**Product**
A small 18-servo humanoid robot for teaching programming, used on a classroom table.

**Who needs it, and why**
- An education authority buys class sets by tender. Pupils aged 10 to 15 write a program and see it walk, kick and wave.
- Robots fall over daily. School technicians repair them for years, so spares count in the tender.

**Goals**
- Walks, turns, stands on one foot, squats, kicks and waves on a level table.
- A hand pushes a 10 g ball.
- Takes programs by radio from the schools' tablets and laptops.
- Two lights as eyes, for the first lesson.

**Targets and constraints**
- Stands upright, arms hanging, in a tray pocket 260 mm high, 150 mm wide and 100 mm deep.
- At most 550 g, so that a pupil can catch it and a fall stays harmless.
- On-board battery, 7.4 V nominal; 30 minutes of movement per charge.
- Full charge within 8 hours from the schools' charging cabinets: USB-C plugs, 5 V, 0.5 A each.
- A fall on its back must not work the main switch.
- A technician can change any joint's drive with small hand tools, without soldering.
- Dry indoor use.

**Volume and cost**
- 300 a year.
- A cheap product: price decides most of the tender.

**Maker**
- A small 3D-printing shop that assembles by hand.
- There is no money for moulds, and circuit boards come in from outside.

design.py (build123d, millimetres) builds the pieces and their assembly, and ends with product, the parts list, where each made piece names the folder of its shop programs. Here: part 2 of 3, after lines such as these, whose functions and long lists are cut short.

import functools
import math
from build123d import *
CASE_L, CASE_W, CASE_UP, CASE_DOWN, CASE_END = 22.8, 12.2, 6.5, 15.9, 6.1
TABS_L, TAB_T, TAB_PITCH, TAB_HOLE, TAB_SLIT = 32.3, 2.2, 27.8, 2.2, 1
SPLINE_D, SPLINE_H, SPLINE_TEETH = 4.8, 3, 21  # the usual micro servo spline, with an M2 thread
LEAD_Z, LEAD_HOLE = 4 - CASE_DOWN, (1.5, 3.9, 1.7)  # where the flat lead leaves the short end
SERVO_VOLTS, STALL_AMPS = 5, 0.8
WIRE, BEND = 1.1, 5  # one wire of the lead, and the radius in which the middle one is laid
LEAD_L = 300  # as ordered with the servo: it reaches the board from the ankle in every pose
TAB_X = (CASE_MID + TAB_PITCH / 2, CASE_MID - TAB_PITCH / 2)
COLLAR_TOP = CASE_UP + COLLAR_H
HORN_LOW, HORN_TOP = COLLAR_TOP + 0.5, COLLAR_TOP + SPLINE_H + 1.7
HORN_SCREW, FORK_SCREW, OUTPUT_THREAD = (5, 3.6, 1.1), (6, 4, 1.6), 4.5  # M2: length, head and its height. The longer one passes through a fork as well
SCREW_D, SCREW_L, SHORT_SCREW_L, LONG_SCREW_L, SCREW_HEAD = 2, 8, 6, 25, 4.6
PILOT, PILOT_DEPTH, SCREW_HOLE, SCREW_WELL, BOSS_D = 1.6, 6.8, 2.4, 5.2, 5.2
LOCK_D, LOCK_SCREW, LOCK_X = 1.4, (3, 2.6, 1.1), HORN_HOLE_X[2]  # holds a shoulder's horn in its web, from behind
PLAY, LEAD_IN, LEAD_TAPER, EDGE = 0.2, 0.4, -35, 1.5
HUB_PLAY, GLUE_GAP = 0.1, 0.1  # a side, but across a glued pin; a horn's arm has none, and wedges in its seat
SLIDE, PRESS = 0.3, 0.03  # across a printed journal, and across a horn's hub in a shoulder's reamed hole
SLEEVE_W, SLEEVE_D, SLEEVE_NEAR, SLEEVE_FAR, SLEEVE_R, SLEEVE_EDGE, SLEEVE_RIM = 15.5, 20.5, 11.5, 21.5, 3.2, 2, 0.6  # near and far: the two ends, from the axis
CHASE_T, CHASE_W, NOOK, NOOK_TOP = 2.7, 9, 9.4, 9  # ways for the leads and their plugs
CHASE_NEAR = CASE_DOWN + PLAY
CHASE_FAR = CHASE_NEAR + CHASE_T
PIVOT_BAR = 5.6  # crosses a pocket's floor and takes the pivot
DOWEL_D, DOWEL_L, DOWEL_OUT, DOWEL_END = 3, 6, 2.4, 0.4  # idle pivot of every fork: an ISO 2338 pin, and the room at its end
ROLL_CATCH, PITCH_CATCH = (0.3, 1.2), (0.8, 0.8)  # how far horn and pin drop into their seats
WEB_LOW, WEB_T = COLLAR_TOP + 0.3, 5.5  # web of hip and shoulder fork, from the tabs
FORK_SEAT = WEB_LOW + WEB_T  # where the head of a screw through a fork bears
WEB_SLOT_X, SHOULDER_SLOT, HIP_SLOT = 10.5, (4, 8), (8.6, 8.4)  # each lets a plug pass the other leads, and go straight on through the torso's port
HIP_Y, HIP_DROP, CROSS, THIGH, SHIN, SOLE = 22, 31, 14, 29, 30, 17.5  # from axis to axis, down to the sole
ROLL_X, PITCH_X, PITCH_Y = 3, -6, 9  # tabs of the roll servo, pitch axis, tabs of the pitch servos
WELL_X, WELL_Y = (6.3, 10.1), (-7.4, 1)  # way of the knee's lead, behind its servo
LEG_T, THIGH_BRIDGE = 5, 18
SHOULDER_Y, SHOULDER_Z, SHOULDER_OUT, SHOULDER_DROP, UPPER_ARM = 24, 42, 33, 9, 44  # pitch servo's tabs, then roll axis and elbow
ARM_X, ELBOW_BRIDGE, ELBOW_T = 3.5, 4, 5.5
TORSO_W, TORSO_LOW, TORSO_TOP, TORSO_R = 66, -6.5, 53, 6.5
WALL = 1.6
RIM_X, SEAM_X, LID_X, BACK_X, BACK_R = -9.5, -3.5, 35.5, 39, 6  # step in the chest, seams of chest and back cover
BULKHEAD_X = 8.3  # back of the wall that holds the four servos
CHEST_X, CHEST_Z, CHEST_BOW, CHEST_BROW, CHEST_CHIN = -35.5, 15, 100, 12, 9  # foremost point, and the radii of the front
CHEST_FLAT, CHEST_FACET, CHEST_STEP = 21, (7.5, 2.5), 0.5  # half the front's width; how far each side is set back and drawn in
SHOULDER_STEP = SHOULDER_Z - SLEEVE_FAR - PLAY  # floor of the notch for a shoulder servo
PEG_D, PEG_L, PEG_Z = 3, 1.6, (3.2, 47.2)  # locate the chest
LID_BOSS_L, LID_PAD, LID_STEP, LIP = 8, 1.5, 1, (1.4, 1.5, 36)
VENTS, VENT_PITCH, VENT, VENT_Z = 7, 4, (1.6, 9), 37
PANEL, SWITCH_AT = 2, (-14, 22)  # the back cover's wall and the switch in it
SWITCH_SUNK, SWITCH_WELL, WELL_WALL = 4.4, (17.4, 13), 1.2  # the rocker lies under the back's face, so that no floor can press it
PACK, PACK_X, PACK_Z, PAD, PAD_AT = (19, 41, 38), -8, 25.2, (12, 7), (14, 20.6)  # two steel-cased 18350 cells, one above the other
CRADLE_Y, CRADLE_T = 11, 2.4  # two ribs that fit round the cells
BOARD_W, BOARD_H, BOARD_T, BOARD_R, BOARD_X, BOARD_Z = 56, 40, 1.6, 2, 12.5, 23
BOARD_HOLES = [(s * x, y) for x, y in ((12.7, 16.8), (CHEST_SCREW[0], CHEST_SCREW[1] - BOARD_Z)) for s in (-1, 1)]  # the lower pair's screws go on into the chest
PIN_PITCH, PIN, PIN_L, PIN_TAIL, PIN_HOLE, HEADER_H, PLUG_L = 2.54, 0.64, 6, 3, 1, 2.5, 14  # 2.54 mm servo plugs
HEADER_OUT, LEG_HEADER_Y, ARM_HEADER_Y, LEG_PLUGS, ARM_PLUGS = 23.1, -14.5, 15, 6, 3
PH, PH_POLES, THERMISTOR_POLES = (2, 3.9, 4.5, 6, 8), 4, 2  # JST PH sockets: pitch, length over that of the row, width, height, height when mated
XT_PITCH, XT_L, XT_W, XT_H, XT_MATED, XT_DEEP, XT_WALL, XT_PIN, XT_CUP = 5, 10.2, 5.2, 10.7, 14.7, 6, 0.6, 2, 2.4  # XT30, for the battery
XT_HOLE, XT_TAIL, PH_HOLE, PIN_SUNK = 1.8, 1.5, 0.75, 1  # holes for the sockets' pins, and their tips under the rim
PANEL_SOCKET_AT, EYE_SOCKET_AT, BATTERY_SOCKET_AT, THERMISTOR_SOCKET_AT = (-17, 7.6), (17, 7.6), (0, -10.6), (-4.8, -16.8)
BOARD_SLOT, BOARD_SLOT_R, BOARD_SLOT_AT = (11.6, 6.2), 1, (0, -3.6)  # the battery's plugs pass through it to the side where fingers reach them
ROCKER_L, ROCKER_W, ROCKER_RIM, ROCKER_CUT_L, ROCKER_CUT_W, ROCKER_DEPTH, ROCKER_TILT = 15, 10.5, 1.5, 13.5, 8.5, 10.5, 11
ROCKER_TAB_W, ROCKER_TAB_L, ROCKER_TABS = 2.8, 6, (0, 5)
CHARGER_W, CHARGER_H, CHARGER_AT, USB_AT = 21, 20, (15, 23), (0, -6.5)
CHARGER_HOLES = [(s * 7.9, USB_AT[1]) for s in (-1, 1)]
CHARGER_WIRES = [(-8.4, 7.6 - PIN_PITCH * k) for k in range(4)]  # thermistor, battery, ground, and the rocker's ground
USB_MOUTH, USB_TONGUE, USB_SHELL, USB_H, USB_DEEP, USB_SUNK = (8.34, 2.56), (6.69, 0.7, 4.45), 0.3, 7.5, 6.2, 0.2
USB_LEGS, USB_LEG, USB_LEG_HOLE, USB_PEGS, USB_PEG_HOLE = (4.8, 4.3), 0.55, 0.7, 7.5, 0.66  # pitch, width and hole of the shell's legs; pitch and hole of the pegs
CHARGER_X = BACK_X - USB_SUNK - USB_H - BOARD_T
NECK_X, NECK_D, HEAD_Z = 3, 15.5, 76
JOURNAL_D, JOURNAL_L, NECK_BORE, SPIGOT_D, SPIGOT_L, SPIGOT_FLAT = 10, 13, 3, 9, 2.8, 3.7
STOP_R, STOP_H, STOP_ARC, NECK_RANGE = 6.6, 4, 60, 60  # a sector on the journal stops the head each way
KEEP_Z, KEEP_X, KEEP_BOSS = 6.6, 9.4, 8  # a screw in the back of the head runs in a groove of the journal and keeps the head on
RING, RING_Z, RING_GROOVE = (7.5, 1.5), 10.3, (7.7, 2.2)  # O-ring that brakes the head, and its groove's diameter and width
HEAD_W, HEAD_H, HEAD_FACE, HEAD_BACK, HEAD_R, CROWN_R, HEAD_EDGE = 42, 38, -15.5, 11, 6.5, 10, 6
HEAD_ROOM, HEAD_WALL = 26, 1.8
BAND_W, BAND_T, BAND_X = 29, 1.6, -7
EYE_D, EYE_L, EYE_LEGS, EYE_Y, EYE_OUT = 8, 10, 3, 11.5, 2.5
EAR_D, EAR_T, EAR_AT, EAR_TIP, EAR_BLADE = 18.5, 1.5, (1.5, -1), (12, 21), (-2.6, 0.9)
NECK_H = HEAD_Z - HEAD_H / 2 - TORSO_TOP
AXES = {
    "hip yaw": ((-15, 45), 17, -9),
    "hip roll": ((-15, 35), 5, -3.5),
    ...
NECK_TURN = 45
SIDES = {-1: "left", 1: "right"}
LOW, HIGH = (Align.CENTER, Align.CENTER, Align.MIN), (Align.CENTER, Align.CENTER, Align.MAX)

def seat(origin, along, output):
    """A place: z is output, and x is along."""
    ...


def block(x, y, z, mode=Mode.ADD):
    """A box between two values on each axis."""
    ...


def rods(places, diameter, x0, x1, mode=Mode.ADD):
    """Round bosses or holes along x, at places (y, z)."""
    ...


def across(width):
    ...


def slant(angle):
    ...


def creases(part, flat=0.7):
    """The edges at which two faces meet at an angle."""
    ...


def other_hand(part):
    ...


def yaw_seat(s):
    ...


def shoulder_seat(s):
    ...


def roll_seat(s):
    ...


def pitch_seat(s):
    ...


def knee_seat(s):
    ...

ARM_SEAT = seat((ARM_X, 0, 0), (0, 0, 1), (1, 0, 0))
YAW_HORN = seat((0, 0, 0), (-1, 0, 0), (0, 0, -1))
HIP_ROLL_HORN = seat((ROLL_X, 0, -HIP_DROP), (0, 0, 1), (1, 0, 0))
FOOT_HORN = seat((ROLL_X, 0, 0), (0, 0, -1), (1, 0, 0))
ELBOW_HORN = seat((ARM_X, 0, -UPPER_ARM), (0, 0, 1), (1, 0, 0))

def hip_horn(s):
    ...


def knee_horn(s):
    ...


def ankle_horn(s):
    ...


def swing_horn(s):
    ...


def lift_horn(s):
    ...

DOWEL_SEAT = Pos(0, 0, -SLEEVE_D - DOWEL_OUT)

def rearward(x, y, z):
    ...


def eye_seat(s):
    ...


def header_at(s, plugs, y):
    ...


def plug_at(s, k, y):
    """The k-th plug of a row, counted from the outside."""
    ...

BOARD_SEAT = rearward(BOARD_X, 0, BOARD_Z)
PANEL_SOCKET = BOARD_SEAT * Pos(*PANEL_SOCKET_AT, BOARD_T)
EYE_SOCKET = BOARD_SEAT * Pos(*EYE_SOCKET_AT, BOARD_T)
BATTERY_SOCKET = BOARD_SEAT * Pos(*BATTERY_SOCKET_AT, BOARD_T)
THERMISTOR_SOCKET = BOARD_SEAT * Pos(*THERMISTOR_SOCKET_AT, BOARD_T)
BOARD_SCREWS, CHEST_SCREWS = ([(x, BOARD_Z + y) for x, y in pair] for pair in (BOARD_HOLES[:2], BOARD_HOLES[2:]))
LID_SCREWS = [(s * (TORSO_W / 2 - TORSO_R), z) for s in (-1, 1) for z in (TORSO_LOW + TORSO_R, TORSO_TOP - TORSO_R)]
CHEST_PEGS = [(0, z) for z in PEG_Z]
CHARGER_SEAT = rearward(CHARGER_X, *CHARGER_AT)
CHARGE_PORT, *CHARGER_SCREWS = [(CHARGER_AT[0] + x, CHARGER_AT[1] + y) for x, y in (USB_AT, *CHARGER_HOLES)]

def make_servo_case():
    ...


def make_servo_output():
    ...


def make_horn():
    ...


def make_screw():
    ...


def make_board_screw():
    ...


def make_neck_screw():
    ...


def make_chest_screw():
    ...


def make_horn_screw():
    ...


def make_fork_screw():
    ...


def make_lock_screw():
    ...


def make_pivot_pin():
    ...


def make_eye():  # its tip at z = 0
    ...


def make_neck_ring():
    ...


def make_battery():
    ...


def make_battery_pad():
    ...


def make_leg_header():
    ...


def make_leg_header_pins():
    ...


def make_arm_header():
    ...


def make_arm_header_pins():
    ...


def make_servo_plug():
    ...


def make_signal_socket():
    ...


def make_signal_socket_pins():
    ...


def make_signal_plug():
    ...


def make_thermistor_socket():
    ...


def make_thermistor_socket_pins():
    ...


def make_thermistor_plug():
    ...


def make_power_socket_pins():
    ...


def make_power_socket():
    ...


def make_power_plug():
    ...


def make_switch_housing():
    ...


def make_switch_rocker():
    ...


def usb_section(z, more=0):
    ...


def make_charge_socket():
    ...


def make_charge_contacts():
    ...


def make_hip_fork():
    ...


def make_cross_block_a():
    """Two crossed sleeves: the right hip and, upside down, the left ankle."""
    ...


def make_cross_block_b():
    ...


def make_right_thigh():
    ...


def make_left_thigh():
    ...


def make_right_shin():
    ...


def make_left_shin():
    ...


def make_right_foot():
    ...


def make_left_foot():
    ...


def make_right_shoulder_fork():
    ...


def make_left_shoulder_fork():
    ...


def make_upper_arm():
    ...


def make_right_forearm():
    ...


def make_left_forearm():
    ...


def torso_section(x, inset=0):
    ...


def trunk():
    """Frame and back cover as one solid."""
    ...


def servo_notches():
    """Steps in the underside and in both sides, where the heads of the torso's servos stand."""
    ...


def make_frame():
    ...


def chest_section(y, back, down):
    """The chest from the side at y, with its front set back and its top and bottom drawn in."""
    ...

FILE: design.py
def chest_body(inset=0):
    """A bulged front between two facets; with an inset, the room in it."""
    with BuildPart() as body:
        flat, side, edge = CHEST_FLAT - inset / 3, TORSO_W / 2 - CHEST_STEP - inset, CHEST_STEP / 2 + inset
        rows = [(-side, *CHEST_FACET), (-flat, 0, 0), (flat, 0, 0), (side, *CHEST_FACET)]
        loft([chest_section(y, back + inset * (1 - 0.2 * bool(back)), down + edge).face() for y, back, down in rows], ruled=True)
        for y, radius in ((side, 6.5 - inset), (flat, 4)):
            fillet([e for e in body.edges() if abs(abs(e.center().Y) - y) < 0.01 and e.center().X < SEAM_X], radius)
    return body.part


def make_chest():
    with BuildPart() as chest:
        add(chest_body())
        split(bisect_by=Plane.YZ.offset(RIM_X + 1), keep=Keep.BOTTOM)
        extrude(torso_section(RIM_X - 30, CHEST_STEP / 4), amount=40, mode=Mode.INTERSECT)
        extrude(torso_section(RIM_X), amount=SEAM_X - RIM_X)
        with BuildPart(mode=Mode.PRIVATE) as room:
            add(chest_body(WALL))
            extrude(torso_section(RIM_X - 30, WALL + CHEST_STEP / 4), amount=40, mode=Mode.INTERSECT)
            rods(CHEST_PEGS, BOSS_D, CHEST_X, SEAM_X, Mode.SUBTRACT)
            block((CHEST_X, SEAM_X), across(WALL), (PEG_Z[1], TORSO_TOP), Mode.SUBTRACT)
            block((CHEST_X, RIM_X), across(WALL), (TORSO_LOW, PEG_Z[0]), Mode.SUBTRACT)
            with BuildSketch(*[Plane.XZ.offset(s * CRADLE_Y) for s in SIDES]):  # the battery's cradle
                middle, top = PACK_X - PACK[0] / 2, PACK_Z + PACK[2] / 2
                Polygon((CHEST_X, TORSO_LOW), (middle, TORSO_LOW), (middle, PACK_Z), (middle - CRADLE_T, top), (CHEST_X, top), align=None)
                with Locations((middle, PACK_Z)):
                    SlotOverall(PACK[2], PACK[0], rotation=90, mode=Mode.SUBTRACT)
            extrude(amount=CRADLE_T / 2, both=True, mode=Mode.SUBTRACT)
            for s in SIDES:  # ribs beside the battery, which take the screws
                block((CHEST_X, SEAM_X), (s * (PACK[1] / 2 + 0.5), s * TORSO_W), (CHASE_NEAR, SHOULDER_STEP), Mode.SUBTRACT)
        add(room.part, mode=Mode.SUBTRACT)
        servo_notches()
        rods(CHEST_PEGS, PEG_D, SEAM_X, SEAM_X + PEG_L)
        chamfer(chest.edges().group_by(Axis.X)[-1], LEAD_IN)
        rods(CHEST_SCREWS, PILOT, BOARD_X + BOARD_T - LONG_SCREW_L - 1, SEAM_X, Mode.SUBTRACT)
    return chest.part


def make_back_cover():
    with BuildPart() as cover:
        add(trunk())
        extrude(torso_section(LID_X, LID_STEP), amount=BACK_X, mode=Mode.INTERSECT)
        rim, middle, high = WALL + PLAY, (TORSO_LOW + TORSO_TOP) / 2, TORSO_TOP - TORSO_LOW
        with BuildSketch(Plane.YZ.offset(BACK_X - PANEL)):  # hollow between the screws' pads
            with Locations((0, middle)):
                Rectangle(TORSO_W - 2 * (rim + LIP[0]), high - 2 * (rim + LIP[0]))
            with Locations(*LID_SCREWS):
                RectangleRounded(SCREW_WELL + 3, SCREW_WELL + 3, 2, mode=Mode.SUBTRACT)
        extrude(amount=-BACK_R, mode=Mode.SUBTRACT)
        with BuildSketch(Plane.YZ.offset(LID_X)):  # lips that enter the frame
            with Locations((0, middle)):
                with GridLocations(0, high - 2 * rim - LIP[0], 1, 2):
                    Rectangle(LIP[2], LIP[0])
                with GridLocations(TORSO_W - 2 * rim - LIP[0], 0, 2, 1):
                    Rectangle(LIP[0], LIP[2] / 2)
        extrude(amount=-LIP[1])
        rods(LID_SCREWS, SCREW_HOLE, LID_X, BACK_X, Mode.SUBTRACT)
        rods(LID_SCREWS, SCREW_WELL, LID_X + LID_PAD, BACK_X, Mode.SUBTRACT)
        with BuildSketch(Plane.YZ.offset(BACK_X)):
            with Locations((0, VENT_Z)):
                with GridLocations(VENT_PITCH, 0, VENTS, 1):
                    SlotOverall(VENT[1], VENT[0], rotation=90)
        extrude(amount=-PANEL, mode=Mode.SUBTRACT)
        with BuildSketch(Plane.YZ.offset(BACK_X), mode=Mode.PRIVATE) as well:
            with Locations(SWITCH_AT):
                RectangleRounded(*SWITCH_WELL, EDGE)
        extrude(offset(well.sketch, WELL_WALL, mode=Mode.PRIVATE), amount=-SWITCH_SUNK - PANEL)
        extrude(well.sketch, amount=-SWITCH_SUNK, mode=Mode.SUBTRACT)
        with BuildSketch(Plane.YZ.offset(BACK_X - SWITCH_SUNK)):
            with Locations(SWITCH_AT):
                Rectangle(ROCKER_CUT_L + PLAY, ROCKER_CUT_W)
        extrude(amount=-PANEL, mode=Mode.SUBTRACT)
        port = rearward(BACK_X - PANEL, *CHARGE_PORT)
        extrude(port * usb_section(0, USB_SHELL + PLAY), amount=PANEL, mode=Mode.SUBTRACT)
        extrude(port * usb_section(LEAD_IN, USB_SHELL + PLAY), amount=2 * LEAD_IN, dir=(-1, 0, 0), taper=LEAD_TAPER, mode=Mode.SUBTRACT)
        rods(CHARGER_SCREWS, BOSS_D, CHARGER_X + BOARD_T, BACK_X - PANEL)
        rods(CHARGER_SCREWS, PILOT, CHARGER_X, CHARGER_X + SHORT_SCREW_L + 1, Mode.SUBTRACT)
    return cover.part


def make_control_board():
    with BuildPart() as board:
        with BuildSketch():
            RectangleRounded(BOARD_W, BOARD_H, BOARD_R)
            with Locations(*BOARD_HOLES):
                Circle(TAB_HOLE / 2, mode=Mode.SUBTRACT)
            for plugs, y in ((LEG_PLUGS, LEG_HEADER_Y), (ARM_PLUGS, ARM_HEADER_Y)):
                with Locations(*[header_at(s, plugs, y) for s in SIDES]):
                    with GridLocations(PIN_PITCH, PIN_PITCH, plugs, 3):
                        Circle(PIN_HOLE / 2, mode=Mode.SUBTRACT)
            for at, poles in ((PANEL_SOCKET_AT, PH_POLES), (EYE_SOCKET_AT, PH_POLES), (THERMISTOR_SOCKET_AT, THERMISTOR_POLES)):
                with Locations(at):
                    with GridLocations(PH[0], 0, poles, 1):
                        Circle(PH_HOLE / 2, mode=Mode.SUBTRACT)
            with Locations(BATTERY_SOCKET_AT):
                with GridLocations(XT_PITCH, 0, 2, 1):
                    Circle(XT_HOLE / 2, mode=Mode.SUBTRACT)
            with Locations(BOARD_SLOT_AT):
                RectangleRounded(*BOARD_SLOT, BOARD_SLOT_R, mode=Mode.SUBTRACT)
        extrude(amount=BOARD_T)
    return board.part


def make_charger_board():
    with BuildPart() as board:
        with BuildSketch():
            RectangleRounded(CHARGER_W, CHARGER_H, BOARD_R)
            with Locations(*CHARGER_HOLES):
                Circle(TAB_HOLE / 2, mode=Mode.SUBTRACT)
            with Locations(*CHARGER_WIRES):
                Circle(PIN_HOLE / 2, mode=Mode.SUBTRACT)
            with Locations(USB_AT):
                with GridLocations(*USB_LEGS, 2, 2):
                    Circle(USB_LEG_HOLE / 2, mode=Mode.SUBTRACT)
                with GridLocations(USB_PEGS, 0, 2, 1):
                    Circle(USB_PEG_HOLE / 2, mode=Mode.SUBTRACT)
        extrude(amount=BOARD_T)
    return board.part


# Neck and head
def spigot_section(more=0):
    with BuildSketch() as keyed:
        Circle(SPIGOT_D / 2 + more)
        with Locations((-SPIGOT_FLAT - more - SPIGOT_D / 2, 0)):
            Rectangle(SPIGOT_D, SPIGOT_D, mode=Mode.SUBTRACT)
    return keyed.sketch


def stop_section(more=0, turn=0):
    """The neck's stop; with more and turn, its track in the head."""
    with BuildSketch() as sector:
        half, radius = STOP_ARC / 2 + turn, STOP_R + more
        with BuildLine():
            arc = CenterArc((0, 0), radius, -half, 2 * half)
            Polyline(arc @ 1, (0, 0), arc @ 0)
        make_face()
    return sector.sketch


def make_neck():  # from the torso's top
    with BuildPart() as neck:
        Cylinder(NECK_D / 2, NECK_H, align=LOW)
        extrude(spigot_section(), amount=-SPIGOT_L)
        Cylinder((JOURNAL_D - SLIDE) / 2, NECK_H + JOURNAL_L, align=LOW)
        chamfer(neck.edges().group_by(Axis.Z)[-1] + neck.edges().group_by(Axis.Z)[0], LEAD_IN)
        with BuildSketch(Plane.XY.offset(NECK_H + RING_Z)):
            Circle(JOURNAL_D)
            Circle(RING_GROOVE[0] / 2, mode=Mode.SUBTRACT)
        extrude(amount=RING_GROOVE[1] / 2, both=True, mode=Mode.SUBTRACT)
        with BuildSketch(Plane.XY.offset(NECK_H + KEEP_Z)):  # groove of the screw's tip, on the rear half only
            add(stop_section(turn=NECK_RANGE))
            Circle(KEEP_X - SHORT_SCREW_L - PLAY, mode=Mode.SUBTRACT)
        extrude(amount=SCREW_HOLE / 2, both=True, mode=Mode.SUBTRACT)
        extrude(Pos(0, 0, NECK_H) * stop_section(), amount=STOP_H)
        Hole(NECK_BORE / 2)
    return neck.part


def head_section(inset=0):
    with BuildSketch(Plane.XZ) as side:
        high, back = HEAD_H / 2, HEAD_BACK
        brow, chin = (HEAD_FACE + 2.5, high), (HEAD_FACE + 0.8, -high)
        with BuildLine():
            Polyline(brow, (back, high), (back, -high), chin)
            ThreePointArc(chin, (HEAD_FACE, -5), brow)
        make_face()
        for corner, radius in ((brow, HEAD_R), (chin, HEAD_R + 1), ((back, -high), HEAD_R), ((back, high), CROWN_R)):
            fillet(side.vertices().sort_by_distance(corner)[0], radius)
        if inset:
            offset(amount=-inset)
    return side.sketch


def band_zone(width, x, thick):
    """The skin of brow, face and chin."""
    with BuildPart() as skin:
        block((HEAD_FACE - 1, x), across(width), across(HEAD_H + 2))
        extrude(head_section(thick), amount=width, both=True, mode=Mode.SUBTRACT)
    return skin.part


def ear():
    """The left disc and its point."""
    with BuildPart() as disc:
        with BuildSketch(Plane.XZ.offset(HEAD_W / 2 + EAR_BLADE[0])) as blade:
            Polygon((EAR_AT[0] - 6, EAR_AT[1] + 4), (EAR_AT[0] + 8.5, EAR_AT[1] - 4), (EAR_TIP[0] + 2, EAR_TIP[1]), (EAR_TIP[0] - 2, EAR_TIP[1]), align=None)
            fillet(blade.vertices(), 1.5)
        extrude(amount=EAR_BLADE[1] - EAR_BLADE[0])
        fillet(creases(disc.part), 1)
        with BuildSketch(Plane.XZ.offset(HEAD_W / 2 - HEAD_EDGE)):
            with Locations(EAR_AT):
                Circle(EAR_D / 2)
        extrude(amount=HEAD_EDGE + EAR_T)
        fillet(disc.edges().group_by(Axis.Y)[0], 1)
    return disc.part


def make_head():
    with BuildPart() as head:
        extrude(head_section(), amount=HEAD_W / 2, both=True)
        fillet(creases(head.part), HEAD_EDGE)
        add(ear())
        add(other_hand(ear()))
        with Locations((0, 0, -HEAD_H / 2)):  # pad that turns on the neck
            Cylinder(NECK_D / 2, HEAD_WALL, align=LOW)
        keep = [(0, KEEP_Z - HEAD_H / 2)]
        with BuildPart(mode=Mode.PRIVATE) as room:
            extrude(head_section(HEAD_WALL), amount=HEAD_W / 2 - HEAD_WALL, both=True)
            fillet(creases(room.part), HEAD_EDGE - HEAD_WALL)
            with Locations((0, 0, -HEAD_H / 2)):  # boss round the neck's journal and its stop
                Cylinder(JOURNAL_D / 2 + HEAD_WALL, JOURNAL_L, align=LOW, mode=Mode.SUBTRACT)
                Cylinder(STOP_R + HEAD_WALL, STOP_H + HEAD_WALL, align=LOW, mode=Mode.SUBTRACT)
            rods(keep, KEEP_BOSS, 0, HEAD_BACK, Mode.SUBTRACT)
            add(band_zone(BAND_W + 2 * HEAD_WALL, BAND_X + HEAD_WALL, BAND_T + HEAD_WALL), mode=Mode.SUBTRACT)  # ledge under the band
        add(room.part, mode=Mode.SUBTRACT)
        rods(keep, PILOT, 0, HEAD_BACK, Mode.SUBTRACT)
        rods(keep, SCREW_WELL, KEEP_X, HEAD_BACK, Mode.SUBTRACT)
        block((HEAD_FACE - 1, BAND_X + 0.1), across(HEAD_ROOM), across(2 * HEAD_H), Mode.SUBTRACT)
        add(band_zone(BAND_W + 2 * PLAY, BAND_X + 0.1, BAND_T + 0.05), mode=Mode.SUBTRACT)
        rods([(s * EYE_Y, 0) for s in SIDES], EYE_D + 2 * PLAY, HEAD_FACE - 1, HEAD_FACE - EYE_OUT + EYE_L + 1, Mode.SUBTRACT)
        with Locations((0, 0, -HEAD_H / 2)):
            Cylinder(JOURNAL_D / 2, JOURNAL_L, align=LOW, mode=Mode.SUBTRACT)
            Cone(JOURNAL_D / 2 + LEAD_IN, JOURNAL_D / 2 - LEAD_IN, 2 * LEAD_IN, align=LOW, mode=Mode.SUBTRACT)
        extrude(Pos(0, 0, -HEAD_H / 2) * stop_section(SLIDE, NECK_RANGE), amount=STOP_H + LEAD_IN, mode=Mode.SUBTRACT)
    return head.part


def make_face_band():
    with BuildPart() as band:
        add(band_zone(BAND_W, BAND_X, BAND_T))
        block((HEAD_FACE, HEAD_FACE + 6), across(HEAD_ROOM - 2 * PLAY), across(EYE_D + 4))  # holder of the eyes
        extrude(head_section(), amount=BAND_W, both=True, mode=Mode.INTERSECT)
        rods([(s * EYE_Y, 0) for s in SIDES], EYE_D + 2 * GLUE_GAP, HEAD_FACE - 1, 0, Mode.SUBTRACT)
    return band.part


def angle(joint, s):
    return AXES[joint][1 if s > 0 else 2]


def limbs(s, torso=Location()):
    """The place of each link of one side. The ankle block is the other side's hip block, upside down."""
    at = {"torso": torso}
    at["hip fork"] = torso * Pos(0, s * HIP_Y, 0) * Rot(0, 0, -s * angle("hip yaw", s))
    at["hip"] = at["hip fork"] * Pos(0, 0, -HIP_DROP) * Rot(s * angle("hip roll", s), 0, 0)
    at["thigh"] = at["hip"] * Pos(PITCH_X, 0, -CROSS) * Rot(0, angle("hip pitch", s), 0)
    at["shin"] = at["thigh"] * Pos(0, 0, -THIGH) * Rot(0, angle("knee", s), 0)
    at["ankle"] = at["shin"] * Pos(0, 0, -SHIN) * Rot(0, angle("ankle pitch", s), 0) * Pos(-PITCH_X, 0, -CROSS) * Rot(180, 0, 0)
    at["foot"] = at["ankle"] * Rot(s * angle("ankle roll", s) - 180, 0, 0)
    at["shoulder"] = torso * Pos(0, s * SHOULDER_Y, SHOULDER_Z) * Rot(0, angle("shoulder pitch", s), 0)
    at["upper arm"] = at["shoulder"] * Pos(0, s * SHOULDER_OUT, -SHOULDER_DROP) * Rot(s * angle("shoulder roll", s), 0, 0)
    at["forearm"] = at["upper arm"] * Pos(0, 0, -UPPER_ARM) * Rot(s * angle("elbow", s), 0, 0)
    return at


TORSO = Pos(0, -HIP_Y, SOLE) * limbs(-1)["foot"].inverse()
NECK = TORSO * Pos(NECK_X, 0, TORSO_TOP)
HEAD = TORSO * Pos(NECK_X, 0, HEAD_Z) * Rot(0, 0, NECK_TURN)
AT = {s: {**limbs(s, TORSO), "head": HEAD} for s in SIDES}


def chain(s):
    """Each joint: its two links, the one of them that holds the servo, and the seats of servo and horn."""
    return [
        ("hip yaw", "torso", "hip fork", "torso", yaw_seat(s), YAW_HORN),
        ("hip roll", "hip fork", "hip", "hip", roll_seat(s), HIP_ROLL_HORN),
        ("hip pitch", "hip", "thigh", "hip", pitch_seat(s), hip_horn(s)),
        ("knee", "thigh", "shin", "thigh", knee_seat(s), knee_horn(s)),
        ("ankle pitch", "shin", "ankle", "ankle", pitch_seat(-s), ankle_horn(s)),
        ("ankle roll", "ankle", "foot", "ankle", roll_seat(-s), FOOT_HORN),
        ("shoulder pitch", "torso", "shoulder", "torso", shoulder_seat(s), swing_horn(s)),
        ("shoulder roll", "shoulder", "upper arm", "upper arm", ARM_SEAT, lift_horn(s)),
        ("elbow", "upper arm", "forearm", "forearm", ARM_SEAT, ELBOW_HORN),
    ]


SERVOS = [dict(n=9 * (s > 0) + k + 1, s=s, joint=joint, on=on, moves=moves, holder=holder, fork=(fork := moves if holder == on else on), case=AT[s][holder] * case, horn=AT[s][fork] * horn)
          for s in SIDES for k, (joint, on, moves, holder, case, horn) in enumerate(chain(s))]
HUNG = [v for v in SERVOS if v["holder"] == "torso"]  # these hang on the output alone
PINNED = [v for v in SERVOS if v not in HUNG]  # a fork spans these, on horn and pin
TRAPPED = [v for v in PINNED if v["joint"] in ("hip pitch", "knee", "ankle pitch")]  # the closed fork keeps the horn on
LOCKED = [v for v in HUNG if v["joint"] == "shoulder pitch"]  # one screw holds the horn on its shaft, and one in its fork
CLAMPED = [v for v in SERVOS if v not in TRAPPED + LOCKED]  # one screw passes through fork and horn
PLUGS = [plug_at(s, k, y) for s in SIDES for plugs, y in ((LEG_PLUGS, LEG_HEADER_Y), (ARM_PLUGS, ARM_HEADER_Y)) for k in range(plugs)]


# Leads. Each keeps the plug that it is sold with, and what is left of its length lies folded in the torso
# Knee with ankle, and elbow, each have a loop of their own; hip and shoulder draw on loops under and beside the board, as the leads slide in their ways
# A station is a link, a point and a direction on the right side, and the step from one wire of the ribbon to the next.
LEAD_COLOURS = ("#4a2a1c plastic", "#c8201a plastic", "#f59a14 plastic")  # ground, 5 V, pulse
UP, DOWN, BACK, AHEAD, OUT, IN = (0, 0, 1), (0, 0, -1), (1, 0, 0), (-1, 0, 0), (0, 1, 0), (0, -1, 0)
BY_UP, BY_DOWN, BY_BACK, BY_AHEAD, BY_OUT, BY_IN = (tuple(WIRE * v for v in way) for way in (UP, DOWN, BACK, AHEAD, OUT, IN))
LAYER = WIRE + 0.1  # from ribbon to ribbon
LEAD_X, ROLL_LEAD_X, PITCH_LEAD_Y = CASE_END - LEAD_HOLE[0], ROLL_X - PITCH_X + LEAD_Z, PITCH_Y + LEAD_Z  # where the leads begin
CHASE_X = ARM_X - (CHASE_NEAR + CHASE_FAR) / 2
DUCT = (CHASE_FAR - PITCH_Y + CASE_END) / 2  # the middle of the duct's corner that both servos leave free lies so far ahead of the pitch axis, and as far inward
PIN_X, PLUG_X = (BOARD_X + BOARD_T + HEADER_H + long for long in (PIN_L, PLUG_L))
PH_X, PH_PIN_X = (BOARD_X + BOARD_T + high for high in (PH[4], PH[3] - PIN_SUNK))
FLOOR_Z, SIDE_Y, LOOP_Y = -2.6, BOARD_W / 2 + 2.7, BOARD_W / 2 + 1.2  # the leads pass under the board and beside it
POWER_WIRE, PANEL_WIRE, THIN_WIRE = 2.2, 1, 0.8  # 18, 26 and 28 AWG


def body_of(link, s):
    return link if link in ("torso", "head") else f"{SIDES[s]} {link}"


def wire(s, stations, k, d, finish):
    through = []
    for link, point, way, step in stations:
        place = AT[s][link] * {"hip": Pos(PITCH_X, 0, -CROSS), "ankle": Rot(180, 0, 0) * Pos(PITCH_X, 0, CROSS)}.get(link, Location())  # blocks: upright, from the pitch axis
        hand = 1 if link in ("upper arm", "forearm") else s  # the upper arm is the same on both sides, and so are its leads
        point, way = (Vector(v.X, hand * v.Y, v.Z) for v in (Vector(point) + Vector(step) * k, Vector(way).normalized()))
        through.append([body_of(link, s), list((place * Pos(point)).position), list((place * Pos(way)).position - place.position)])
    return {"d": d, "finish": finish, "through": through}


def ribbon(s, stations):
    return [wire(s, stations, k, WIRE, colour) for k, colour in zip((-1, 0, 1), LEAD_COLOURS)]


def into_plug(y, z):
    return [("torso", (x, y, z), AHEAD, (0, 0, PIN_PITCH)) for x in (PLUG_X, PIN_X)]

def hip_to_plug(s, lane):
    """From the top of the hip block's duct back under the fork's bridge, through its slot, in a loop on the torso's floor and round into a plug."""
    y, z = LAYER * (2 - lane), BOARD_Z + LEG_HEADER_Y
    plug, run, swing = plug_at(1, lane + 1, 0)[0], 11, WEB_SLOT_X * slant(angle("hip yaw", s))[1]
    return [
        ("hip", (0.6 * LAYER * lane - 4.5, y - 2, CROSS + run), (1, 0.6, 0.1), BY_UP),
        ("hip fork", (WEB_SLOT_X - BEND, y, run - HIP_DROP - 0.5), BACK, BY_UP),
        ("hip fork", (WEB_SLOT_X, y, -WEB_LOW - 3.5), UP, BY_AHEAD),
        ("torso", (WEB_SLOT_X + 0.6, HIP_Y + y - 0.75 * swing, TORSO_LOW + 0.5), (0.1, -0.1, 1), BY_AHEAD),
        ("torso", (13 + y, HIP_Y + y - 10, FLOOR_Z), (0.1, -1, 0), BY_DOWN),
        ("torso", (20, 4 + y, FLOOR_Z), BACK, BY_DOWN),
        ("torso", (PLUG_X, plug, FLOOR_Z), BACK, BY_DOWN),
        ("torso", (PLUG_X + BEND - 0.4, plug, (FLOOR_Z + z) / 2), UP, (WIRE, 0, 0.7)),
        *into_plug(plug, z),
    ]


def duct_to_plug(s, k):
    """Up the corner of the hip block's duct, where three ribbons lie flat on each other."""
    y = 0.95 * LAYER * k - DUCT
    return [("hip", (-DUCT + 0.5, y, -7), (-0.05 * k + 0.1, 0, 1), BY_BACK), *[("hip", (-DUCT, y, z), UP, BY_BACK) for z in (0, CROSS + 6)], *hip_to_plug(s, 2 - k)]


def ankle_to_plug(s, x, k):
    """Out of the ankle block's duct at x, in a sideways loop behind the shin's web, which knee and ankle twist, and up under the knee's servo and through the thigh's bridge."""
    y = PITCH_Y - CHASE_FAR + 0.7 + LAYER * (k + 1)
    return [
        ("ankle", (x + 3, -2, 10), (0.2, 1, 0), BY_BACK),
        ("ankle", (x + 3, 4, 9.5), OUT, BY_BACK),
        ("shin", (x + 4.7, 8.5, -SHIN / 2 - 1.5), (-0.6 * s, 0, 1), (0.95, 0, 0.55 * s)),
        ("thigh", (x + 10.5, 4, -THIGH - 11.5), IN, BY_BACK),
        ("thigh", (x / 2 + 5.5, -3, -THIGH - 12.5 + LAYER * k), (-0.3, -1, 0), BY_BACK),
        ("thigh", (2.3, y, -THIGH - 7), (0.2, -0.1, 1), BY_BACK),
        ("thigh", (5, y, -THIGH), UP, BY_BACK),
        ("thigh", (1.2, y, 6.5 - THIGH), (-0.8, 0, 1), (0.85, 0, 0.7)),
        ("thigh", (-1.7, y, 2 - THIGH_BRIDGE), (-0.15, 0, 1), BY_BACK),
        *duct_to_plug(s, k),
    ]


def arm_to_plug(s, k):
    """Back over the upper arm's top, through the slot of the shoulder fork, in a loop down the torso's side wall and into the k-th plug."""
    aside, (c, n) = 1.8 * (2 * k - 1), slant(angle("shoulder pitch", s))  # the two ribbons lie side by side
    port = Vector(WEB_SLOT_X * c + aside * n, 0, SHOULDER_Z - WEB_SLOT_X * n + aside * c)
    plug, row, nest, top = plug_at(1, k, 0)[0], BOARD_Z + ARM_HEADER_Y, LAYER * k, SLEEVE_NEAR + 0.9
    return [
        *[("upper arm", (ARM_X - x, s * aside, top), BACK, BY_OUT) for x in (7, 2)],
        ("upper arm", (WEB_SLOT_X - 1 + 0.7 * aside, -7 * s, top + 0.7 * aside), (0.2, -s, -0.3), (0.8 * s, 0, 0.8 * s)),
        *[("shoulder", (WEB_SLOT_X, y, aside), IN, (0, 0, s * WIRE)) for y in (FORK_SEAT, WEB_LOW)],
        ("torso", (port.X + BEND, SIDE_Y - 1, min(port.Z, 47)), (1, -0.2, (31 - port.Z) / 25), (0, 0, s * WIRE)),
        ("torso", (21 + nest, LOOP_Y, 26), DOWN, BY_OUT),
        ("torso", (27.5, LOOP_Y, 15.5 + nest), BACK, BY_OUT),
        ("torso", (PLUG_X + 3.6 - nest, LOOP_Y - 1.5, 24), (0, -0.2, 1), BY_OUT),
        ("torso", (PLUG_X + BEND - 0.4, plug + 2, row - BEND), (0, -0.5, 1), (WIRE, 0, 0.7)),
        *into_plug(plug, row),
    ]


def servo_leads(s):
    top, shoulder_y, arm_x, tilted = SHOULDER_Z + NOOK - 1.3, SHOULDER_Y + LEAD_Z, ARM_X + LEAD_Z, (0.6, 0, 0.95)
    (inner, row), (outer, low) = plug_at(1, 2, BOARD_Z + ARM_HEADER_Y), plug_at(1, 0, BOARD_Z + LEG_HEADER_Y)
    bridge, lane = -SLEEVE_FAR - PLAY - ELBOW_BRIDGE, (PIVOT_BAR + CASE_W + 2 * PLAY) / 4

    def out_of_pitch(link):
        return [(link, (-LEAD_X, PITCH_LEAD_Y, 0), AHEAD, BY_DOWN), (link, (-DUCT, -4.2, 5), (0, -0.2, 1), (-0.8, -0.75, 0))]

    def out_of_roll(link, way):
        return [(link, (ROLL_LEAD_X, -LEAD_X, way * CROSS), IN, BY_DOWN), (link, (-4.4, -8.3, way * CROSS + 5), UP, (0.8, -0.75, 0))]

    routes = [
        [("torso", (0, HIP_Y + LEAD_X, -LEAD_Z), OUT, BY_BACK), ("torso", (BEND + 1.5, SIDE_Y - 0.3, 12), BACK, BY_UP),
         *[("torso", (x, SIDE_Y, low + 2), BACK, BY_UP) for x in (PLUG_X - 8, PLUG_X)], ("torso", (PLUG_X + 4.2, (SIDE_Y + outer) / 2, low + 1), IN, (0, 0, 1.8)), *into_plug(outer, low)],
        [*out_of_roll("hip", 1), *hip_to_plug(s, 4)],
        [*out_of_pitch("hip"), *[("hip", (-8.4, -4.6, z), UP, BY_IN) for z in (10, CROSS + 7)], *hip_to_plug(s, 0)],
        [("thigh", (LEAD_X, PITCH_LEAD_Y, -THIGH), BACK, BY_DOWN), *[("thigh", (sum(WELL_X) / 2 + 0.2, y, z - THIGH), UP, BY_BACK) for y, z in ((-3.5, 4.5), (-4, 9.5))],
         ("thigh", (3, -5.5, 3.5 - THIGH_BRIDGE), (-1, -0.2, 0.35), (0.4, 0, 1)), *duct_to_plug(s, 1)],
        [*out_of_pitch("ankle"), *ankle_to_plug(s, -6, -1)],
        [*out_of_roll("ankle", -1), *[("ankle", (-4.8, -8.3, z), UP, BY_BACK) for z in (-4, 7)], *ankle_to_plug(s, -2.5, 0)],
        [("torso", (0, shoulder_y, SHOULDER_Z + LEAD_X), UP, BY_BACK), ("torso", (BEND + 1, shoulder_y, top), BACK, BY_OUT),
         ("torso", (PLUG_X - 6, inner, top - 1), BACK, BY_UP), ("torso", (PLUG_X, inner, top - 1), BACK, BY_DOWN),
         ("torso", (PLUG_X + BEND - 0.4, inner, (top - 1 + row) / 2), DOWN, (-WIRE, 0, 0.7)), *into_plug(inner, row)],
        [("upper arm", (arm_x, 0, LEAD_X), UP, BY_OUT), *arm_to_plug(s, (1 - s) // 2)],
        # The elbow's lead bows out sideways, flat to the axis, and is as long as its way at 75 degrees
        [("forearm", (arm_x, 0, LEAD_X), UP, BY_OUT), ("forearm", (arm_x + 1.5, 4.5, SLEEVE_NEAR + 1.5), (0.1, 1, 0.3), tilted), ("forearm", (arm_x - 2, 9.5, 15), (-1, 0, 0.5), tilted),
         ("upper arm", (CHASE_X + 0.4, 5, bridge - 1.4), (-0.1, -1, 0.3), tilted), ("upper arm", (CHASE_X, 0.5, 2 - SLEEVE_FAR), UP, BY_OUT),
         ("upper arm", (CHASE_X, lane, 0), UP, BY_OUT), ("upper arm", (CHASE_X, 2.8, NOOK - 1), (0.2, -0.3, 1), BY_OUT), *arm_to_plug(s, (1 + s) // 2)],
    ]
    return [one for route in routes for one in ribbon(s, route)]


def eye_leads(s):
    legs, (y, z) = HEAD_FACE - EYE_OUT + EYE_L + EYE_LEGS, EYE_SOCKET_AT
    pin, pair = y + s * PH[0], THIN_WIRE / 2 + 0.05
    route = [
        ("head", (legs, EYE_Y, 0), (1, -0.3, 0), (0, 0, PIN_PITCH / 2)), ("head", (1, 5, 0), (0, -1, -0.2), (pair, 0, 0)), ("head", (0, pair, JOURNAL_L - HEAD_H / 2), DOWN, (pair, 0, 0)),
        ("torso", (NECK_X, pair, TORSO_TOP - SPIGOT_L), DOWN, (pair, 0, 0)), ("torso", (BULKHEAD_X - 1, s * 2 + 0.5, 46), (1, s * 0.5, 0), (0, 0, pair)),
        ("torso", (BOARD_X + 2, s * 12 + 0.9, 46), BACK, (0, 0, pair)), ("torso", (PH_X + 1, s * 12.5 + 0.9, 43), (1, 0, -1), (0, pair, 0)),
        ("torso", (PH_X + 4, s * (13 + s), BOARD_Z + z + 4), (0, s * 0.4, -1), (0, 0.6, 0)), *[("torso", (x, s * pin, BOARD_Z + z), AHEAD, (0, PH[0] / 2, 0)) for x in (PH_X, PH_PIN_X)],
    ]
    return [wire(s, route, k, THIN_WIRE, finish) for k, finish in ((1, "red plastic"), (-1, "black plastic"))]


def torso_wire(route, d, colour):
    return wire(1, [("torso", *station, BY_OUT) for station in route], 0, d, f"{colour} plastic")


def battery_leads():
    """Both poles and the thermistor, through the bulkhead's window and the board's slot. They are unplugged from behind before the chest comes off."""
    leads, slot, z, mated = [], BOARD_Z + BOARD_SLOT_AT[1], BOARD_Z + BATTERY_SOCKET_AT[1], BOARD_X + BOARD_T + XT_MATED
    for s, colour in ((1, "red"), (-1, "black")):
        y, turn = s * POWER_WIRE * 0.6, 3.2 * POWER_WIRE
        route = [((PACK_X, y, PACK_Z + 7), BACK), ((BOARD_X, y, slot + 1), BACK), ((mated, y, z + 2 * turn), BACK), ((mated + turn, s * XT_PITCH / 2, z + turn), DOWN),
                 *[((x, s * XT_PITCH / 2, z), AHEAD) for x in (mated, mated - XT_MATED + XT_H - PIN_SUNK)]]
        leads.append(torso_wire(route, POWER_WIRE, colour))
    for s in SIDES:
        y, pin, z = -4 + s * THIN_WIRE * 0.6, THERMISTOR_SOCKET_AT[0] + s * PH[0] / 2, BOARD_Z + THERMISTOR_SOCKET_AT[1]
        route = [((PACK_X, y, PACK_Z), BACK), ((BOARD_X, y, slot), BACK), ((PH_X, y - 2, slot - 2), (1, -0.3, -0.3)), ((PH_X + BEND + 1, y - 3, z + BEND), DOWN), *[((x, pin, z), AHEAD) for x in (PH_X, PH_PIN_X)]]
        leads.append(torso_wire(route, THIN_WIRE, "white"))
    return leads


def panel_leads():
    """The wires of switch and charger. Their loop lets the back cover come off far enough to unplug them."""
    z, tab = BOARD_Z + PANEL_SOCKET_AT[1], BACK_X - SWITCH_SUNK - ROCKER_DEPTH - ROCKER_TAB_L + 2
    tags = [((tab, SWITCH_AT[0] + y, SWITCH_AT[1] + ROCKER_TAB_W / 2), (0, 0.6, 1)) for y in ROCKER_TABS]
    pads = [((CHARGER_X, CHARGER_AT[0] + x, CHARGER_AT[1] + y), AHEAD) for x, y in CHARGER_WIRES]
    leads = [torso_wire([tags[1], ((tab + 1, -2, VENT_Z - 6), OUT), pads[3][:1] + (BACK,)], PANEL_WIRE, "blue")]
    for k, (tag, colour) in enumerate(zip((tags[0], *pads[2::-1]), ("blue", "black", "red", "white"))):
        pin, lane = PANEL_SOCKET_AT[0] + PH[0] * (k - 1.5), LAYER * (k - 1)
        route = [tag, ((PH_X - 1, lane, VENT_Z - 1), UP), ((PH_X + 4, lane, VENT_Z + 6 - LAYER * k / 2), BACK), ((PH_X + 12 - LAYER * k, lane - 4, VENT_Z), (0, -0.7, -1)),
                 ((PH_X + 9 - LAYER * k, pin + BEND, z + 1), (-0.3, -1, -0.2)), *[((x, pin, z), AHEAD) for x in (PH_X, PH_PIN_X)]]
        leads.append(torso_wire(route, PANEL_WIRE, colour))
    return leads


if __name__ == "__main__":
    L, R, BOARD = AT[-1], AT[1], TORSO * BOARD_SEAT
    case, output, horn, plug, eye, pad, pivot_pin = make_servo_case(), make_servo_output(), make_horn(), make_servo_plug(), make_eye(), make_battery_pad(), make_pivot_pin()
    screw, board_screw, chest_screw, horn_screw, fork_screw, lock_screw = make_screw(), make_board_screw(), make_chest_screw(), make_horn_screw(), make_fork_screw(), make_lock_screw()
    leg_header, arm_header, signal_socket, signal_plug = make_leg_header(), make_arm_header(), make_signal_socket(), make_signal_plug()
    leg_pins, arm_pins, signal_pins = make_leg_header_pins(), make_arm_header_pins(), make_signal_socket_pins()
    hip_fork, upper_arm, block_a, block_b = make_hip_fork(), make_upper_arm(), make_cross_block_a(), make_cross_block_b()
    SWITCH, JACK = TORSO * rearward(BACK_X - SWITCH_SUNK, *SWITCH_AT), TORSO * CHARGER_SEAT * Pos(*USB_AT, BOARD_T)
    assembly = Compound(children=[
        TORSO * make_frame(),  # Frame-1
        TORSO * make_chest(),  # Chest-1
        TORSO * make_back_cover(),  # Back cover-1
        NECK * make_neck(),  # Neck-1
        HEAD * make_head(),  # Head-1
        HEAD * make_face_band(),  # Face band-1
        *[HEAD * eye_seat(s) * eye for s in SIDES],  # Eye
        NECK * Pos(0, 0, NECK_H + RING_Z) * make_neck_ring(),  # Neck ring-1
        HEAD * rearward(KEEP_X, 0, KEEP_Z - HEAD_H / 2) * make_neck_screw(),  # Neck screw-1
        *[side["hip fork"] * hip_fork for side in (L, R)],  # Hip fork
        *[place * block_a for place in (L["ankle"], R["hip"])],  # Cross block A
        *[place * block_b for place in (L["hip"], R["ankle"])],  # Cross block B
        L["thigh"] * make_left_thigh(),  # Left thigh-1
        R["thigh"] * make_right_thigh(),  # Right thigh-1
        L["shin"] * make_left_shin(),  # Left shin-1
        R["shin"] * make_right_shin(),  # Right shin-1
        L["foot"] * make_left_foot(),  # Left foot-1
        R["foot"] * make_right_foot(),  # Right foot-1
        L["shoulder"] * make_left_shoulder_fork(),  # Left shoulder fork-1
        R["shoulder"] * make_right_shoulder_fork(),  # Right shoulder fork-1
        *[side["upper arm"] * upper_arm for side in (L, R)],  # Upper arm
        L["forearm"] * make_left_forearm(),  # Left forearm-1
        R["forearm"] * make_right_forearm(),  # Right forearm-1
        *[v["case"] * case for v in SERVOS],  # Servo case
        *[v["horn"] * output for v in SERVOS],  # Servo output
        *[v["horn"] * horn for v in SERVOS],  # Horn
        *[v["horn"] * Pos(0, 0, HORN_TOP) * horn_screw for v in LOCKED],  # Horn screw
        *[v["horn"] * Pos(0, 0, FORK_SEAT) * fork_screw for v in CLAMPED],  # Fork screw
        *[v["horn"] * seat((LOCK_X, 0, HORN_TOP - LOCK_SCREW[0]), BACK, DOWN) * lock_screw for v in LOCKED],  # Lock screw
        *[v["case"] * DOWEL_SEAT * pivot_pin for v in PINNED],  # Pivot pin
        *[v["case"] * Pos(x, 0, TAB_T) * screw for v in SERVOS for x in TAB_X],  # Screw
        *[TORSO * rearward(LID_X + LID_PAD, *at) * screw for at in LID_SCREWS],  # Screw
        BOARD * make_control_board(),  # Control board-1
        *[TORSO * rearward(BOARD_X + BOARD_T, *at) * board_screw for at in BOARD_SCREWS],  # Board screw
        *[TORSO * rearward(BOARD_X + BOARD_T, *at) * chest_screw for at in CHEST_SCREWS],  # Chest screw
        *[BOARD * Pos(*header_at(s, LEG_PLUGS, LEG_HEADER_Y), BOARD_T) * leg_header for s in SIDES],  # Leg header
        *[BOARD * Pos(*header_at(s, LEG_PLUGS, LEG_HEADER_Y), BOARD_T) * leg_pins for s in SIDES],  # Leg header pins
        *[BOARD * Pos(*header_at(s, ARM_PLUGS, ARM_HEADER_Y), BOARD_T) * arm_header for s in SIDES],  # Arm header
        *[BOARD * Pos(*header_at(s, ARM_PLUGS, ARM_HEADER_Y), BOARD_T) * arm_pins for s in SIDES],  # Arm header pins
        *[BOARD * Pos(*at, BOARD_T + HEADER_H) * plug for at in PLUGS],  # Servo plug
        TORSO * BATTERY_SOCKET * make_power_socket(),  # Power socket-1
        TORSO * BATTERY_SOCKET * make_power_socket_pins(),  # Power socket pins-1
        TORSO * BATTERY_SOCKET * make_power_plug(),  # Power plug-1
        TORSO * THERMISTOR_SOCKET * make_thermistor_socket(),  # Thermistor socket-1
        TORSO * THERMISTOR_SOCKET * make_thermistor_socket_pins(),  # Thermistor socket pins-1
        TORSO * THERMISTOR_SOCKET * make_thermistor_plug(),  # Thermistor plug-1
        *[TORSO * place * signal_socket for place in (EYE_SOCKET, PANEL_SOCKET)],  # Signal socket
        *[TORSO * place * signal_pins for place in (EYE_SOCKET, PANEL_SOCKET)],  # Signal socket pins
        *[TORSO * place * signal_plug for place in (EYE_SOCKET, PANEL_SOCKET)],  # Signal plug
        TORSO * Pos(PACK_X - PACK[0] / 2, 0, PACK_Z) * make_battery(),  # Battery-1
        *[TORSO * rearward(PACK_X, s * PAD_AT[0], PAD_AT[1]) * pad for s in SIDES],  # Battery pad
        SWITCH * make_switch_housing(),  # Switch housing-1
        SWITCH * make_switch_rocker(),  # Switch rocker-1
        TORSO * CHARGER_SEAT * make_charger_board(),  # Charger board-1
        *[TORSO * seat((CHARGER_X, *at), OUT, AHEAD) * board_screw for at in CHARGER_SCREWS],  # Board screw
        JACK * make_charge_socket(),  # Charge socket-1
        JACK * make_charge_contacts(),  # Charge contacts-1
    ])

    WHITE, ORANGE = "#f2f2f5 plastic", "#e8890e plastic"
    PRINTED = {WHITE: ("Frame", "Chest", "Back cover", "Neck", "Head", "Cross block A", "Cross block B", "Left thigh", "Right thigh", "Left foot", "Right foot", "Upper arm", "Left forearm", "Right forearm"),
               ORANGE: ("Face band", "Hip fork", "Left shin", "Right shin", "Left shoulder fork", "Right shoulder fork")}
    SERVO, SWITCH_NAME = f"micro servo 12 g, metal gears, 180 deg, 4.8 to 6 V, 0.18 N m, {STALL_AMPS} A stalled, lead of {LEAD_L} mm", "rectangular rocker switch 15 x 10.5, cut-out 13.5 x 8.5, 1-pole, 3 A"
    JACK_NAME = "USB-C receptacle GT-USB-7051A, upright, 7.5 high, 5 V 3 A"
    SOCKETS = {  # as sold, its finish, and the grams of housing and pins
        "Leg header": ("pin header 3x6, 2.54 mm pitch, straight", "black plastic", 0.35, 0.7),
        "Arm header": ("pin header 3x3, 2.54 mm pitch, straight", "black plastic", 0.2, 0.35),
        "Power socket": ("XT30UPB-M board connector, 2 poles, 15 A", "yellow plastic", 0.3, 0.5),
        "Thermistor socket": ("JST PH board socket B2B-PH-K, 2 poles, 2 A", "white plastic", 0.08, 0.04),
        "Signal socket": ("JST PH board socket B4B-PH-K, 4 poles, 2 A", "white plastic", 0.15, 0.07),
    }
    LINKS = {s: {"torso": "Frame-1", "hip fork": f"Hip fork-{n}", "hip": ("Cross block B-1", "Cross block A-2")[n - 1], "thigh": f"{side.title()} thigh-1", "shin": f"{side.title()} shin-1",
                 "ankle": ("Cross block A-1", "Cross block B-2")[n - 1], "foot": f"{side.title()} foot-1", "shoulder": f"{side.title()} shoulder fork-1",
                 "upper arm": f"Upper arm-{n}", "forearm": f"{side.title()} forearm-1"} for n, (s, side) in enumerate(SIDES.items(), 1)}
    USED_AT = {"Horn screw": LOCKED, "Fork screw": CLAMPED, "Lock screw": LOCKED, "Pivot pin": PINNED}

    def copies(name, *numbers):
        return [f"{name}-{n}" for n in numbers]

    def towards(place, way):
        return list((place * Pos(way)).position - place.position)

    def put(names, place=None, way=UP, travel=30):
        return {"put": names, "from": towards(place, way), "travel": travel} if place else {"put": names}

    def bought(name, material, finish, grams, **more):
        return {"bought": name, "material": material, "finish": finish, "grams": grams, **more}

    def thread(male, d, pitch, z0, z1):
        return [{"male": male, "d": d, "pitch": pitch, "from": [0, 0, z0], "to": [0, 0, z1]}]

    def tab_screws(v):
        return copies("Screw", 2 * v["n"] - 1, 2 * v["n"])

    def own(v, *names):
        """This joint's copies of those pieces that only some joints have."""
        return [f"{name}-{USED_AT[name].index(v) + 1}" for name in names if v in USED_AT[name]]

    def fit_servo(v):
        steps = [put([pin], v["case"], DOWN, 10) for pin in own(v, "Pivot pin")]
        steps += [put([f"Servo case-{v['n']}", f"Servo output-{v['n']}"], v["case"]), put(tab_screws(v), v["case"])]
        return steps if v in LOCKED else steps + [put([f"Horn-{v['n']}"], v["case"], travel=10)]

    def link_aside(s, link):
        held = [v for v in SERVOS if v["s"] == s and v["holder"] == link]
        return {"group": body_of(link, s), "steps": [put([LINKS[s][link]]), *[step for v in held for step in fit_servo(v)]]}

    def close_joint(s, link, name):
        """A link is eased into the one before it along the horn's arm, and the joint is screwed if it has a screw."""
        v = next(v for v in SERVOS if v["s"] == s and v["moves"] == link)
        way = 1 if v["holder"] == link else -1
        catch = (PITCH_CATCH if v in TRAPPED else ROLL_CATCH)[1]
        spring = towards(v["horn"], (0, 0, way * catch))  # the link does not shift: the fork springs apart by the catch
        return [{"put": [name], "path": [spring, towards(v["horn"], (-way * 30, 0, 0))]}, *[put([copy], v["horn"], travel=10) for copy in own(v, "Fork screw")]]

    def fit_leg(s):
        """Built aside. From the ankle up, each link gets its servos once the plugs from below have been passed through it."""
        yaw, side = next(v for v in HUNG if v["s"] == s and v in CLAMPED), SIDES[s]
        steps = [put([f"@{side} hip"])]
        for link, name in (("thigh", f"@{side} thigh"), ("shin", LINKS[s]["shin"]), ("ankle", f"@{side} ankle"), ("foot", LINKS[s]["foot"])):
            steps += close_joint(s, link, name)
        return [*[put([name], yaw["horn"], travel=20) for name in (LINKS[s]["hip fork"], *own(yaw, "Fork screw"))], *[link_aside(s, link) for link in ("ankle", "thigh", "hip")],
                {"group": f"{side} leg", "steps": steps}, *close_joint(s, "hip", f"@{side} leg")]

    def fit_arm(s):
        """The elbow's plug is passed up the upper arm before that gets its servo."""
        v, side = next(v for v in LOCKED if v["s"] == s), SIDES[s]
        fork = [put([LINKS[s]["shoulder"]]), put([f"Horn-{v['n']}"], v["horn"], travel=10), put(own(v, "Lock screw"), v["horn"], DOWN, 10)]
        return [{"group": f"{side} shoulder", "steps": fork}, put([f"@{side} shoulder"], v["horn"], travel=20), put(own(v, "Horn screw"), v["horn"], travel=10),
                *[step for link in ("upper arm", "forearm") for step in (link_aside(s, link), *close_joint(s, link, f"@{side} {link}"))]]

    def joint_of(v):
        (low, high), s, name = AXES[v["joint"]][0], v["s"], v["joint"]
        way = (0, 0, -s) if name == "hip yaw" else (0, 1, 0) if "pitch" in name or name == "knee" else (s, 0, 0)
        place = AT[s][v["on"] if v["on"] != "ankle" else "foot"]
        return {"name": f"{SIDES[s]} {name}", "type": "hinge", "on": body_of(v["on"], s), "moves": body_of(v["moves"], s),
                "at": list((v["case"] * Pos(0, 0, COLLAR_TOP)).position), "axis": towards(place, way), "range": [low - angle(name, s), high - angle(name, s)]}

    def posture(seconds, left_leg, right_leg, left_arm, right_arm):
        move = {}
        for s, leg, arm in ((-1, left_leg, left_arm), (1, right_leg, right_arm)):
            wanted = {**dict(zip(list(AXES)[:LEG_PLUGS], leg)), **dict(zip(list(AXES)[LEG_PLUGS:], arm))}
            move.update({f"{SIDES[s]} {name}": wanted.get(name, angle(name, s)) - angle(name, s) for name in AXES})
        return {"move": move, "seconds": seconds}

    def standing(hip_roll, ankle_roll):
        """A leg with its sole flat on the floor. The torso leans outward by the sum of both rolls."""
        return 0, hip_roll, 32, -64, 38, ankle_roll

    SQUARE, LOADED, EASED, ALONE = standing(0, 0), standing(-10, 10), standing(10, -10), (0, 22, 24, -48, 30, 5)  # alone, a leg is straighter, which spares its knee
    HANGING, SPREAD = (0, 8, 0), (0, 90, 0)
    BODIES = {"torso": [], "head": ["Head-1", "Face band-1", "Eye-1", "Eye-2", "Neck screw-1"], "rocker": ["Switch rocker-1"]}
    for s in SIDES:
        for link, copy in LINKS[s].items():
            BODIES.setdefault(body_of(link, s), []).extend({copy} - set(BODIES["torso"]))
    for v in SERVOS:
        BODIES[body_of(v["holder"], v["s"])] += [f"Servo case-{v['n']}", *tab_screws(v), *own(v, "Pivot pin")]
        BODIES[body_of(v["fork"], v["s"])] += [f"Servo output-{v['n']}", f"Horn-{v['n']}", *own(v, "Horn screw", "Fork screw", "Lock screw")]
    ON_BOARD = [("Power socket", 1), ("Thermistor socket", 1), *[(name, n) for name in ("Leg header", "Arm header", "Signal socket") for n in (1, 2)]]
    PLUGS_ON = [f"{name} header pins-{n}" for n in (1, 2) for name, plugs in (("Leg", LEG_PLUGS), ("Arm", ARM_PLUGS)) for _ in range(plugs)]

    product = {
        "name": "RoboKamu 18-servo humanoid coding robot",
        "yearly": 300,
        "balances": True,
        "pieces": {
            **{name: {"folder": name.lower().replace(" ", "_"), "material": "ABS", "finish": finish} for finish, names in PRINTED.items() for name in names},
            "Control board": {"folder": "control_board", "material": "FR4", "finish": "green"},
            "Charger board": {"folder": "charger_board", "material": "FR4", "finish": "green"},
            "Servo case": bought(SERVO, "pa6, glass-filled", "#1c1c1e plastic", 11.2),
            "Servo output": bought(SERVO, "brass", "brass", 0.8, threads=thread(False, SCREW_D, 0.4, COLLAR_TOP + SPLINE_H, COLLAR_TOP + SPLINE_H - OUTPUT_THREAD)),
            "Horn": bought("single-arm horn for a 21-tooth micro servo spline", "PA6", "#d9d2cc plastic", 0.2),
            "Horn screw": bought("servo horn screw M2 x 5, low pan head 3.6, cross recess", "steel", "nickel", 0.15, threads=thread(True, SCREW_D, 0.4, 0, -HORN_SCREW[0])),
            "Fork screw": {"bought": f"ISO7045 M2x{FORK_SCREW[0]}", "finish": "nickel"},  # both kinds are set with a cyanoacrylate thread lock made for plastics
            "Lock screw": bought("pan-head screw for plastics 1.4 x 3, cross recess", "steel", "nickel", 0.06, threads=thread(True, LOCK_D, -0.45, 0, -LOCK_SCREW[0])),
            "Pivot pin": {"bought": f"ISO2338 {DOWEL_D}x{DOWEL_L}"},
            "Neck screw": bought("washer-head screw for plastics 2 x 6, blunt tip, cross recess", "steel", "nickel", 0.2, threads=thread(True, SCREW_D, -0.8, 0, -SHORT_SCREW_L)),
            "Screw": bought("washer-head screw for plastics 2 x 8, cross recess", "steel", "nickel", 0.25, threads=thread(True, SCREW_D, -0.8, 0, -SCREW_L)),
            "Board screw": bought("washer-head screw for plastics 2 x 6, cross recess", "steel", "nickel", 0.2, threads=thread(True, SCREW_D, -0.8, 0, -SHORT_SCREW_L)),
            "Chest screw": bought("washer-head screw for plastics 2 x 25, cross recess", "steel", "nickel", 0.6, threads=thread(True, SCREW_D, -0.8, 0, -LONG_SCREW_L)),
            "Eye": bought("LED 8 mm, green, rimless, 2.1 V 20 mA", "epoxy", "#0b5a2d plastic", 0.6),
            "Neck ring": {"bought": "ORING {}x{}".format(*RING)},
            "Battery": bought("lithium-ion battery pack 2S of 18350 cells, 7.4 V 1200 mAh, 10 A steady, 15 A peak, with protection board, balancer and thermistor", "cells in a pvc sleeve", "blue plastic", 54),
            "Battery pad": bought("self-adhesive foam pad 12 x 7 x 6", "foam", "black foam", 0.05),
            **{name: bought(sold_as, "pa66", finish, grams) for name, (sold_as, finish, grams, _) in SOCKETS.items()},
            **{f"{name} pins": bought(sold_as, "brass, tin-plated", "tin", grams) for name, (sold_as, _, _, grams) in SOCKETS.items()},
            "Servo plug": bought("servo plug JR, 3 poles, 2.54 mm pitch, 3 A", "PBT", "black plastic", 0.3),
            "Power plug": bought("XT30U-F plug, 2 poles, 15 A", "pa66", "yellow plastic", 0.9),
            "Thermistor plug": bought("JST PH plug PHR-2, 2 poles, 2 A", "pa66", "white plastic", 0.1),
            "Signal plug": bought("JST PH plug PHR-4, 4 poles, 2 A", "pa66", "white plastic", 0.2),
            "Switch housing": bought(SWITCH_NAME, "pa66", "black plastic", 1.4),
            "Switch rocker": bought(SWITCH_NAME, "pa66", "black plastic", 0.5),
            "Charge socket": bought(JACK_NAME, "stainless steel 304", "nickel", 0.45),
            "Charge contacts": bought(JACK_NAME, "pa46, glass-filled", "black plastic", 0.15),
        },
        "bodies": BODIES,
        "joins": [
            *[[f"Horn-{v['n']}", f"Servo output-{v['n']}", "press"] for v in SERVOS],  # a push fit on the spline, kept on by its screw or its closed fork
            # Each fork snaps over its horn and over its pin
            *[[f"Horn-{v['n']}", LINKS[v["s"]][v["fork"]], "snap"] for v in PINNED],
            *[[*own(v, "Pivot pin"), LINKS[v["s"]][v["holder"]], "glue"] for v in PINNED],  # the fork's blind hole keeps it in as well
            *[[f"Horn-{v['n']}", LINKS[v["s"]][v["fork"]], "press"] for v in LOCKED],
            ["Neck-1", "Frame-1", "glue"], ["Face band-1", "Head-1", "glue"], ["Eye-1", "Face band-1", "glue"], ["Eye-2", "Face band-1", "glue"],
            ["Battery pad-1", "Frame-1", "glue"], ["Battery pad-2", "Frame-1", "glue"], ["Switch housing-1", "Back cover-1", "snap"],
            *[[f"{name} pins-{n}", "Control board-1", "solder"] for name, n in ON_BOARD],
            ["Charge socket-1", "Charger board-1", "solder"],
            *[[f"Servo plug-{n}", name, "press"] for n, name in enumerate(PLUGS_ON, 1)],  # all plugs hold by their sprung contacts and pull off by hand
            *[[f"{name} plug-{n}", f"{name} socket pins-{n}", "press"] for name, n in (("Power", 1), ("Thermistor", 1), ("Signal", 1), ("Signal", 2))],
        ],
